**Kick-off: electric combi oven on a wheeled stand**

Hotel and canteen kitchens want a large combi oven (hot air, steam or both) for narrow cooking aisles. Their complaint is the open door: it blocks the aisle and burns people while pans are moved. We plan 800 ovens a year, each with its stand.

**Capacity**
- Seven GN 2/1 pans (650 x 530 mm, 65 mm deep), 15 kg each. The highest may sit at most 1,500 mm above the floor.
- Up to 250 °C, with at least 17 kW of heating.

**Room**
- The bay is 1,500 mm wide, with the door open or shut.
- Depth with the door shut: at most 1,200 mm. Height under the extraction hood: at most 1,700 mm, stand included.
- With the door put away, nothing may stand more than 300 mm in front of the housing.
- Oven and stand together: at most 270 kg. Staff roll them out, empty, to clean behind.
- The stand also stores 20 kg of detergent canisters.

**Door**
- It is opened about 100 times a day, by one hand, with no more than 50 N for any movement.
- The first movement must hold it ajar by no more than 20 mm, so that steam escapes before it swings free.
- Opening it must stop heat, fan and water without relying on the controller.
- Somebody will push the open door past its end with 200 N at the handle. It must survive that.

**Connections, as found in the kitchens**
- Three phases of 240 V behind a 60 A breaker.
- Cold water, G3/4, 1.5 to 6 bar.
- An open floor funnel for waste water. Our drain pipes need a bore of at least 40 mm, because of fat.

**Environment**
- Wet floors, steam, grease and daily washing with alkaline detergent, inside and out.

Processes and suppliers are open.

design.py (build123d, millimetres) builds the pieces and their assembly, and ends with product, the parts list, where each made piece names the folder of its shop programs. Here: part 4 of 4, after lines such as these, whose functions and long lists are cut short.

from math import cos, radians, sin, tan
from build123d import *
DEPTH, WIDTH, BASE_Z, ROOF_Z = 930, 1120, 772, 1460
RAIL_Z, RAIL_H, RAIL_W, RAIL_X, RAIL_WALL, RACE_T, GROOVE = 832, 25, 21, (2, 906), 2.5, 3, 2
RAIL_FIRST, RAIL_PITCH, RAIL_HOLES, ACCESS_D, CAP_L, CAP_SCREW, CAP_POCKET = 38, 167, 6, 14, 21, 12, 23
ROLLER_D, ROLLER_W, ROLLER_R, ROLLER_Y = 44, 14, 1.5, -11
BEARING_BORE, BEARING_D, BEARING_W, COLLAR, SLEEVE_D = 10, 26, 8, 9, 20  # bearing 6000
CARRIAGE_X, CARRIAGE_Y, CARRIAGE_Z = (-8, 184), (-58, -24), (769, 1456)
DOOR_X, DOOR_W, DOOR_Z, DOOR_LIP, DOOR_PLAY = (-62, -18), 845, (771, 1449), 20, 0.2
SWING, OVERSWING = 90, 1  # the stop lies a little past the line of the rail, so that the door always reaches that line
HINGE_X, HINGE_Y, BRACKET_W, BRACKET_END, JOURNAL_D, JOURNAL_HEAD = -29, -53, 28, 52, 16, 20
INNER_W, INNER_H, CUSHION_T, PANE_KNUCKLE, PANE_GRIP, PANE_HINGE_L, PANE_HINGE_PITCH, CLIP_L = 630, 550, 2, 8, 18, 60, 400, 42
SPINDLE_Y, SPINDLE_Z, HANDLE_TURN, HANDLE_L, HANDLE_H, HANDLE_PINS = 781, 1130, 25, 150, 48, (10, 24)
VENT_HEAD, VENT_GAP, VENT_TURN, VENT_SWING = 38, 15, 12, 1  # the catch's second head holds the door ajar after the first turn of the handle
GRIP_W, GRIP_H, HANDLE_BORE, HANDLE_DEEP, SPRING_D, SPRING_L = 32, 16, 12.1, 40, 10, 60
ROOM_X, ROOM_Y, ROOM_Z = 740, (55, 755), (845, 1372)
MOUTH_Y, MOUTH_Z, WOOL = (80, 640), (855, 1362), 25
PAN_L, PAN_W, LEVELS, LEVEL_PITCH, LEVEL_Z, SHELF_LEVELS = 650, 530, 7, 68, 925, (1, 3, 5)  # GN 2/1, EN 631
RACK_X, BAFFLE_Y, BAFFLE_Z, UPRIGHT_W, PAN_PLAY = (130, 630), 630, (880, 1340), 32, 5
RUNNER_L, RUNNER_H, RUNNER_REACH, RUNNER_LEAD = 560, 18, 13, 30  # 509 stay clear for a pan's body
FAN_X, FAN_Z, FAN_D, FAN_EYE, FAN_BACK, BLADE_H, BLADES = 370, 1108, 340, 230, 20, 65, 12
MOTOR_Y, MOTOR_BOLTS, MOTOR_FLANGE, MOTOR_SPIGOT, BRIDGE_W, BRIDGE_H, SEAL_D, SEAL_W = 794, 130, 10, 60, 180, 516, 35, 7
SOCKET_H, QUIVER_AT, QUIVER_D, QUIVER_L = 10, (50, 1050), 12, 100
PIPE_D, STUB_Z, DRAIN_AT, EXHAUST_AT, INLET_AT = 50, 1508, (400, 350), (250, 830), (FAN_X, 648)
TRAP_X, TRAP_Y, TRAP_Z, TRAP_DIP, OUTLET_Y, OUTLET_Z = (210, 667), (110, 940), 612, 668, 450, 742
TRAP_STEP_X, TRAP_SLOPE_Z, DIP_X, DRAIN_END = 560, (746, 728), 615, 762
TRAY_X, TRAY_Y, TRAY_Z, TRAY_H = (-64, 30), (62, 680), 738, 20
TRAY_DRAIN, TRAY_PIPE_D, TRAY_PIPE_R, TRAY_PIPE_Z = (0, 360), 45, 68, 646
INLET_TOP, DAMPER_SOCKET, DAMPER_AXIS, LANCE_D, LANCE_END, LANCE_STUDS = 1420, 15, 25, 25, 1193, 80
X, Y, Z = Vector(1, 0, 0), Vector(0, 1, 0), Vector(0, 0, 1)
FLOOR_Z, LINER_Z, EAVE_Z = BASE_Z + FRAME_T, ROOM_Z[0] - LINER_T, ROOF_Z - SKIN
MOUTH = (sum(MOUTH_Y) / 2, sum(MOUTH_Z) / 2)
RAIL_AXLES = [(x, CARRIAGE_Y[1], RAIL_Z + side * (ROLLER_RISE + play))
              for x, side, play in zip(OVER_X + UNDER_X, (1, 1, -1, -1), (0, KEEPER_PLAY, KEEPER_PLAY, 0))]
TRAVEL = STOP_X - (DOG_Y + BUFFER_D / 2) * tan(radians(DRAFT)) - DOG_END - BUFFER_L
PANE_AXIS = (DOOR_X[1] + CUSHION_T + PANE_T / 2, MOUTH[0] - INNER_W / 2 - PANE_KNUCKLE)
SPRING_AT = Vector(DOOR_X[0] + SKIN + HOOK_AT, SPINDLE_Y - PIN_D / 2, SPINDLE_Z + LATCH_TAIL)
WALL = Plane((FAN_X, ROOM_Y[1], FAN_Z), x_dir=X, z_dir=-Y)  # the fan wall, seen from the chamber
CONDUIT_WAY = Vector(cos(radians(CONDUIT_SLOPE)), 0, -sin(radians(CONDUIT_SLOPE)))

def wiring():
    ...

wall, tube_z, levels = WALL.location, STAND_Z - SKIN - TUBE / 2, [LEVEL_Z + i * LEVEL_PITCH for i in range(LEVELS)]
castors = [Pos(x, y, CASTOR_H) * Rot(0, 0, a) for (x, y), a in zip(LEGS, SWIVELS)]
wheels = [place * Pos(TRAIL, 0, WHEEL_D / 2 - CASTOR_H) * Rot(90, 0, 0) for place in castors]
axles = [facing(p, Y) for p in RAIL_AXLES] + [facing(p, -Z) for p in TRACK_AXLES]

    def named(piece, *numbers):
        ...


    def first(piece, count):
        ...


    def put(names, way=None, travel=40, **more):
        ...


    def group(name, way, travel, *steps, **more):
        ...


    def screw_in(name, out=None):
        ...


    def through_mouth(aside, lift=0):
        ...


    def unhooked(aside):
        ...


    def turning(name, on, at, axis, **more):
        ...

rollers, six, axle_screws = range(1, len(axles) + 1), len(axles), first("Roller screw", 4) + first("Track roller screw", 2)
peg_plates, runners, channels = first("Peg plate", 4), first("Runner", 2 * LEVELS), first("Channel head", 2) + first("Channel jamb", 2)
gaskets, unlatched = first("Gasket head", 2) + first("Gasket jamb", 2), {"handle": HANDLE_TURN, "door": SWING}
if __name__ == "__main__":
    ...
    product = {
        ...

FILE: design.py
        "joints": [
            {"name": "slide", "type": "slide", "on": "frame", "moves": "carriage", "at": [CARRIAGE_X[1] / 2, ROLLER_Y, RAIL_Z], "axis": X, "range": [0, TRAVEL],
             "after": unlatched},  # the handle may be let go once the door is ajar
            turning("door", "carriage", [HINGE_X, HINGE_Y, DOOR_Z[0]], Z, range=[0, SWING + OVERSWING], after={"handle": HANDLE_TURN}),
            turning("handle", "door", [DOOR_X[0], SPINDLE_Y, SPINDLE_Z], -X, range=[0, HANDLE_TURN]),
            turning("pane", "door", [*PANE_AXIS, MOUTH[1]], -Z, range=[0, 90], after=unlatched, holds_by=["Pane clip-1", "Inner pane-1"]),  # for cleaning
            turning("fan", "frame", WALL.origin, Y),
            turning("damper", "frame", [*INLET_AT, INLET_TOP + DAMPER_AXIS], Y, range=[0, 90], holds_by=["Damper blade-1", "Damper-1"]),
            *[turning(f"roller {n}", "carriage", Plane(p).from_local_coords((0, 0, COLLAR + BEARING_W / 2)), Plane(p).z_dir) for n, p in zip(rollers, axles)],
            *[{"name": f"shelf {n + 1}", "type": "slide", "on": "frame", "moves": f"shelf {n + 1}", "at": [ROOM_X / 2, MOUTH[0], levels[i]], "axis": -X,
               "range": [0, ROOM_X - (sum(RACK_X) - RUNNER_L) / 2], "comes_out": True, "after": unlatched} for n, i in enumerate(SHELF_LEVELS)],
            *[turning(f"swivel {n + 1}", "frame", p.position, Z) for n, p in enumerate(castors)],
            *[turning(f"wheel {n + 1}", f"swivel {n + 1}", p.position, Plane(p).z_dir) for n, p in enumerate(wheels)]],  # each castor's pedal locks wheel and swivel
        "stops": [{"joint": joint, "at": at, "between": pair} for joint, at, *pair in (
            ("slide", 0, "Stop dog-1", "Stop magnet-1"), ("slide", TRAVEL, "Rear buffer-1", "Stop-1"), ("door", SWING + OVERSWING, "Hinge plate-1", "Lower block-1"),
            ("handle", 0, "Latch-1", "Latch fork-1"), ("handle", HANDLE_TURN, "Latch-1", "Latch fork-1"))],
        "couples": [{"follows": f"roller {n}", "drive": "slide", "between": [f"Roller-{n}", "Rail-1" if n <= len(RAIL_AXLES) else "Track-1"], "friction": True}
                    for n in (1, 4, 5, 6)],  # with the door open, the upper pair runs on the track's outer wall
        "bends": [[clip, "Inner pane-1"] for clip in first("Pane clip", 2)],
        "springs": [{"copy": "Latch spring-1", "from": ["handle", SPRING_AT], "to": ["door", SPRING_AT - Y * SPRING_L]}],
        "cables": wiring(),  # the white ones are the water and dosing hoses and the limiter's capillary; lugs and hose clips are left off
        "order": [
            put("Base-1"), put(first("Clinch nut", RAIL_HOLES), Y, 10), put("Earth stud-1", -Z), put(first("Foot", 4), -Z), put(first("Foot plate", 4), -Z),
            *group("condenser", -Z, 100, put("Condenser-1"), put("Outlet pipe-1, Cleanout pipe-1", X, 90), put("Dip pipe-1", path=[Y * 60, Z * 120]),
                   put("Condenser end-1", -Y), put("Condenser end-2", Y)),
            *group("tray", -X, TRAP_STEP_X + 20, put("Drip tray-1"), put("Tray end-1", -Y), put("Tray end-2", Y), put("Tray pipe-1", -Z)),
            put(first("Base beam", 2) + named("Probe socket", 2, 3), Z, 80), put("Drain grommet-1", Z, 20), put("Floor wool-1", Z, 80),
            *group("liner", Z, 180, put("Liner floor-1"), put("Drain pipe-1", -Z),
                   *group("walls", Z, 40, put("Liner roof-1"), put(peg_plates + ["Probe quiver-1"], Y), put(first("Rack peg", 4), Y),
                          put(first("Peg post", 2) + ["Probe socket-1", "Seal housing-1"], Y), put(first("Baffle peg", 4), -Y), put("Inlet pipe-1", Z), put(first("Lance stud", 2), -Z),
                          *group("bridge", Y, 40, put("Motor bridge-1"), put(named("Clinch nut", 7, 8, 9, 10), -Y))),  # welded on a mandrel, in line with the seal
                   put("Liner back-1", X)),
            put(channels[:2], -X), put(channels[2:], -X), put("Front frame-1", -X), put(first("Corner post", 2), Z),
            put("Bridge wool-1", Z, BRIDGE_H + 20), put("Side wool-1", path=[X * 30, Z * 640]), put("Fan wall wool-1", path=[Y * 45, X * 30, Z * 640]), put("Roof wool-1", Z, 140), put("Back wool-1", Z, 640), put("Exhaust pipe-1", Z),
            *group("right side", -Y, 40, put("Right panel-1"), put(named("Clinch nut", 11, 12, 13), Y),
                   *group("stop mount", Y, 20, put("Stop plate-1"), put(named("Clinch nut", 14, 15), Y))),
            put("Shaft seal-1", Y, 60),
            *[put(f"{name} heater-1", **through_mouth(-200)) for name in ("Inner", "Middle", "Outer")],
            put("Chamber sensor-1, Water union-1", **through_mouth(-200)), put("Lamp-1, Wash nozzle-1, Probe gland-1", **through_mouth(60, -60)),
            put("Quench nozzle-1, Drain sensor-1", Z, 90), put("Cleanout cap-1", X),
            put("Door switch-1, Catch washer-2, Screen grommet-1", -X, 50), put("Catch-1", -X, 50),
            put(first("Gland nut", 8), Y), put(named("Gland nut", 9, 10, 11), Z), put("Gland nut-12, Catch washer-1", X, 45), put("Catch nut-1", X, 45),
            put("Hose grommet-1", -Z, 20), put("Water valve-1, Cooling fan-1, Lock washer-1", Z, 720), put("Earth nut-1", Z, 720), *screw_in("Floor screw", Z * 680),
            *group("column", -X, 20, put("Control column-1"), put("Touchscreen-1", -X)), *screw_in("Column screw", Z * 600),
            *group("electrics", X, DEPTH, put("Partition-1"), put(first("Standoff", 5) + first("Roof grommet", 2), -Y), put("Control board-1", Y), put(first("Board screw", 5), Y)),
            *screw_in("Partition screw", Y * 260), put("Mains terminals-1, Contactor-1, Power relay-1, Power supply-1, Limiter-1, Limiter bulb-1", Y, 220),
            put(first("Fuse holder", 2) + first("Pump", 2), Y, 220), *screw_in("Unit screw", Y * 220),
            put("Motor-1, Motor shaft-1", Y, 100), put(named("Lock washer", 2, 3, 4, 5), Y, 20), put(first("Motor screw", 4), Y, 25),
            *group("fan wheel", None, 0, put("Fan disc-1"), put("Fan hub-1", Y), put(first("Fan blade", BLADES), -Y), put("Fan ring-1", -Y), **through_mouth(-200)),
            *[put([name], **through_mouth(-200)) for name in ("Atomizer cup-1", "Fan washer-1", "Fan screw, thread lock-1", "Water pipe-1")],
            *group("lance", None, 0, put("Air lance-1"), put("Lance flange-1", Z), **through_mouth(-100, -20)), put(first("Lance nut", 2), **through_mouth(-100, -20)),
            put("Damper-1, Damper blade-1", Z), put("Grating-1", path=[Z * 60, -X * ROOM_X]), put("Core probe-1", **through_mouth(60, QUIVER_L)),
            *group("air guide", None, 0, put("Baffle-1"), put("Fan collar-1", Y), **unhooked(-100)),
            *group("right rack", None, 0, put(named("Rack upright", 1, 2)), put(runners[:LEVELS], Y), **unhooked(100)),
            *group("left rack", None, 0, put(named("Rack upright", 3, 4)), put(runners[LEVELS:], -Y), **unhooked(-100)),
            *group("gasket", -X, 20, put(first("Gasket head", 2)), put("Gasket jamb-1", -Y), put("Gasket jamb-2", Y)),
            put(first("Wire shelf", 3), -X, ROOM_X + 20),
            put("Conduit elbow-1", -Z), put("Conduit nut-1", Z, 20), put("Conduit-1", CONDUIT_WAY),
            *group("track", X, DEPTH, put("Track-1"), put(first("Track end", 2), -Z)), put(first("Track screw", 2), -X, 20), put("Rail-1, Stop bar-1, Inner pad-1", -Y),
            put(first("Rail screw", RAIL_HOLES) + first("Stop screw", 2) + first("Inner pad screw", 2), -Y, 50),
            *group("front stop", X, 20, put("Stop buffer-1"), put("Stop nut-1", -X), put("Stop magnet-1", X)),
            *group("carriage", X, DEPTH + 20, put("Carriage-1"), put(first("Carriage end", 2) + ["Tongue-1"], Y), put("Roller plate-1", Y), put("Stop dog-1", Y), put("Rear buffer-1", X),
                   *[step for n, p in zip(rollers, axles) for out in [Plane(p).z_dir] for step in (
                       *group(f"axle {n}", out, 20, put(f"Roller-{n}"), put(f"Bearing inner ring-{n}, Bearing outer ring-{n}", out), put(f"Roller sleeve-{n}", -out)),
                       put(axle_screws[n - 1], out))], put(first("Track roller nut", 2), Z)),
            put("Stop-1", -Y), put("Rail screw-7", -Y), put("Rail cap-1", X), put("Cap screw-1", -Y),
            put("Rear panel-1", X), *screw_in("Rear screw"), put(named("Track screw", 3, 4), X, 20), put("Left panel-1", Y), *screw_in("Side screw"),
            *group("door leaf", None, 0,
                   put("Door shell-1"), put("Hinge plate-1", -Z), put("Hinge plate-2", Z),
                   *group("latch mount", X, 60, put("Latch plate-1"), put("Spindle boss-1, Latch fork-1, Latch pin-1", X)),
                   put("Lower journal-1, Upper journal-1", -Z), put("Bush-1", -X), put("Bush-2", X),
                   *group("latch bolt", X, 90, put("Latch-1"), put("Spindle-1, Latch pin-2", -X)), put("Handle-1", -X, 50), put(first("Handle pin", 2), Y), put("Latch spring-1", X),
                   put("Glazing tape-1", X, 50), put("Pane-1", X, 50),
                   *group("door back", X, 50, put("Door liner-1"), *[put([f"Pane hinge-{n}", f"Pane clamp-{n}"], X) for n in (1, 2)], put(first("Pane clip", 2) + ["Pane cushion-1"], X),
                          put(first("Pane spacer", 2), -X), put("Pane-2", -X)),
                   *screw_in("Door screw"), put("Inner pane-1", Z, INNER_H + 80),
                   path=[-Y * 15, -X * 80]),
            put("Lower block-1", -Z),
            *group("lower bracket", -Z, 20, put("Hinge bracket-1"), put("Hinge key-1", Z), put("Hinge bush-1", Z)), put(first("Lower hinge screw", 2), -Z),
            *group("upper bracket", Z, 20, put("Hinge bracket-2"), put("Upper block-1", -Z), put("Hinge bush-2", -Z)), put(first("Upper hinge screw", 2), Z),
            *group("roof", Z, 80, put("Lid-1"), put("Door guide-1", Z), put("Guide pad-1", -Z), put(first("Pad screw", 2), -Y)), *screw_in("Lid screw"),
            put(first("Lid grommet", 2), Z, 60),
            *group("stand", -Z, 40,  # the oven is lifted onto it
                   put("Stand top-1"), put(first("Leg", 4), -Z), put(first("Cross tube", 2) + first("Side tube", 2), -Z, 520), put("Stand shelf-1", -Z),
                   put(first("Leg insert", 4), -Z), *[put([f"Castor {part}-{n}" for part in ("head", "fork", "wheel")], -Z) for n in (1, 2, 3, 4)]),
            *[put(first(name, 4), path=[-Z * 70, -Y * WIDTH]) for name in ("Foot washer", "Foot bolt")]],
        "show": [{"move": {"handle": VENT_TURN}, "seconds": 0.3}, {"move": {"door": VENT_SWING}, "seconds": 0.4}, {"move": {"handle": HANDLE_TURN}, "seconds": 0.3},
                 {"move": {"door": SWING}, "seconds": 1.2}, {"move": {"handle": 0, "slide": TRAVEL}, "seconds": 1.3},
                 {"move": {"shelf 2": PAN_L / 2}, "seconds": 0.6}, {"move": {"shelf 2": 0}, "seconds": 0.5}, {"move": {"handle": HANDLE_TURN, "slide": 0}, "seconds": 1},
                 {"move": {"door": 0}, "seconds": 1}, {"move": {"handle": 0}, "seconds": 0.3}, {"light": True, "move": {"fan": 720, "damper": 90}, "seconds": 1, "steady": True}],
        "carries": [{"on": first("Wire shelf", 3), "newtons": 450}, {"on": ["Stand shelf-1"], "newtons": 250}],
        # The oven is wired to three phases of 240 V behind the building's 60 A breaker; the supply cord is drawn as far as the conduit's mouth
        "spec": {"volts": 240, "watts": 18800, "hot": {f"{name} heater-1": 550 for name in ("Inner", "Middle", "Outer")},
                 "flows": [{"of": "air and steam", "bar": 0.01, "in": [*INLET_AT, STUB_Z - 20], "out": [*EXHAUST_AT, STUB_Z - 20], "open": {"damper": 90}, "shut": {"damper": 0}},
                           {"of": "water", "bar": 0.01, "in": [*DRAIN_AT, FLOOR_Z + WOOL], "out": [DEPTH - 100, OUTLET_Y, OUTLET_Z], "bore": 38},
                           {"of": "water", "bar": 0.01, "in": [TRAY_X[1] + 20, TRAY_DRAIN[1], TRAY_PIPE_Z], "out": [DEPTH - 100, OUTLET_Y, OUTLET_Z]}],
                 "work": [{"drive": "handle", "by": "hand", "out": "handle", "travel": HANDLE_TURN}]},
    }
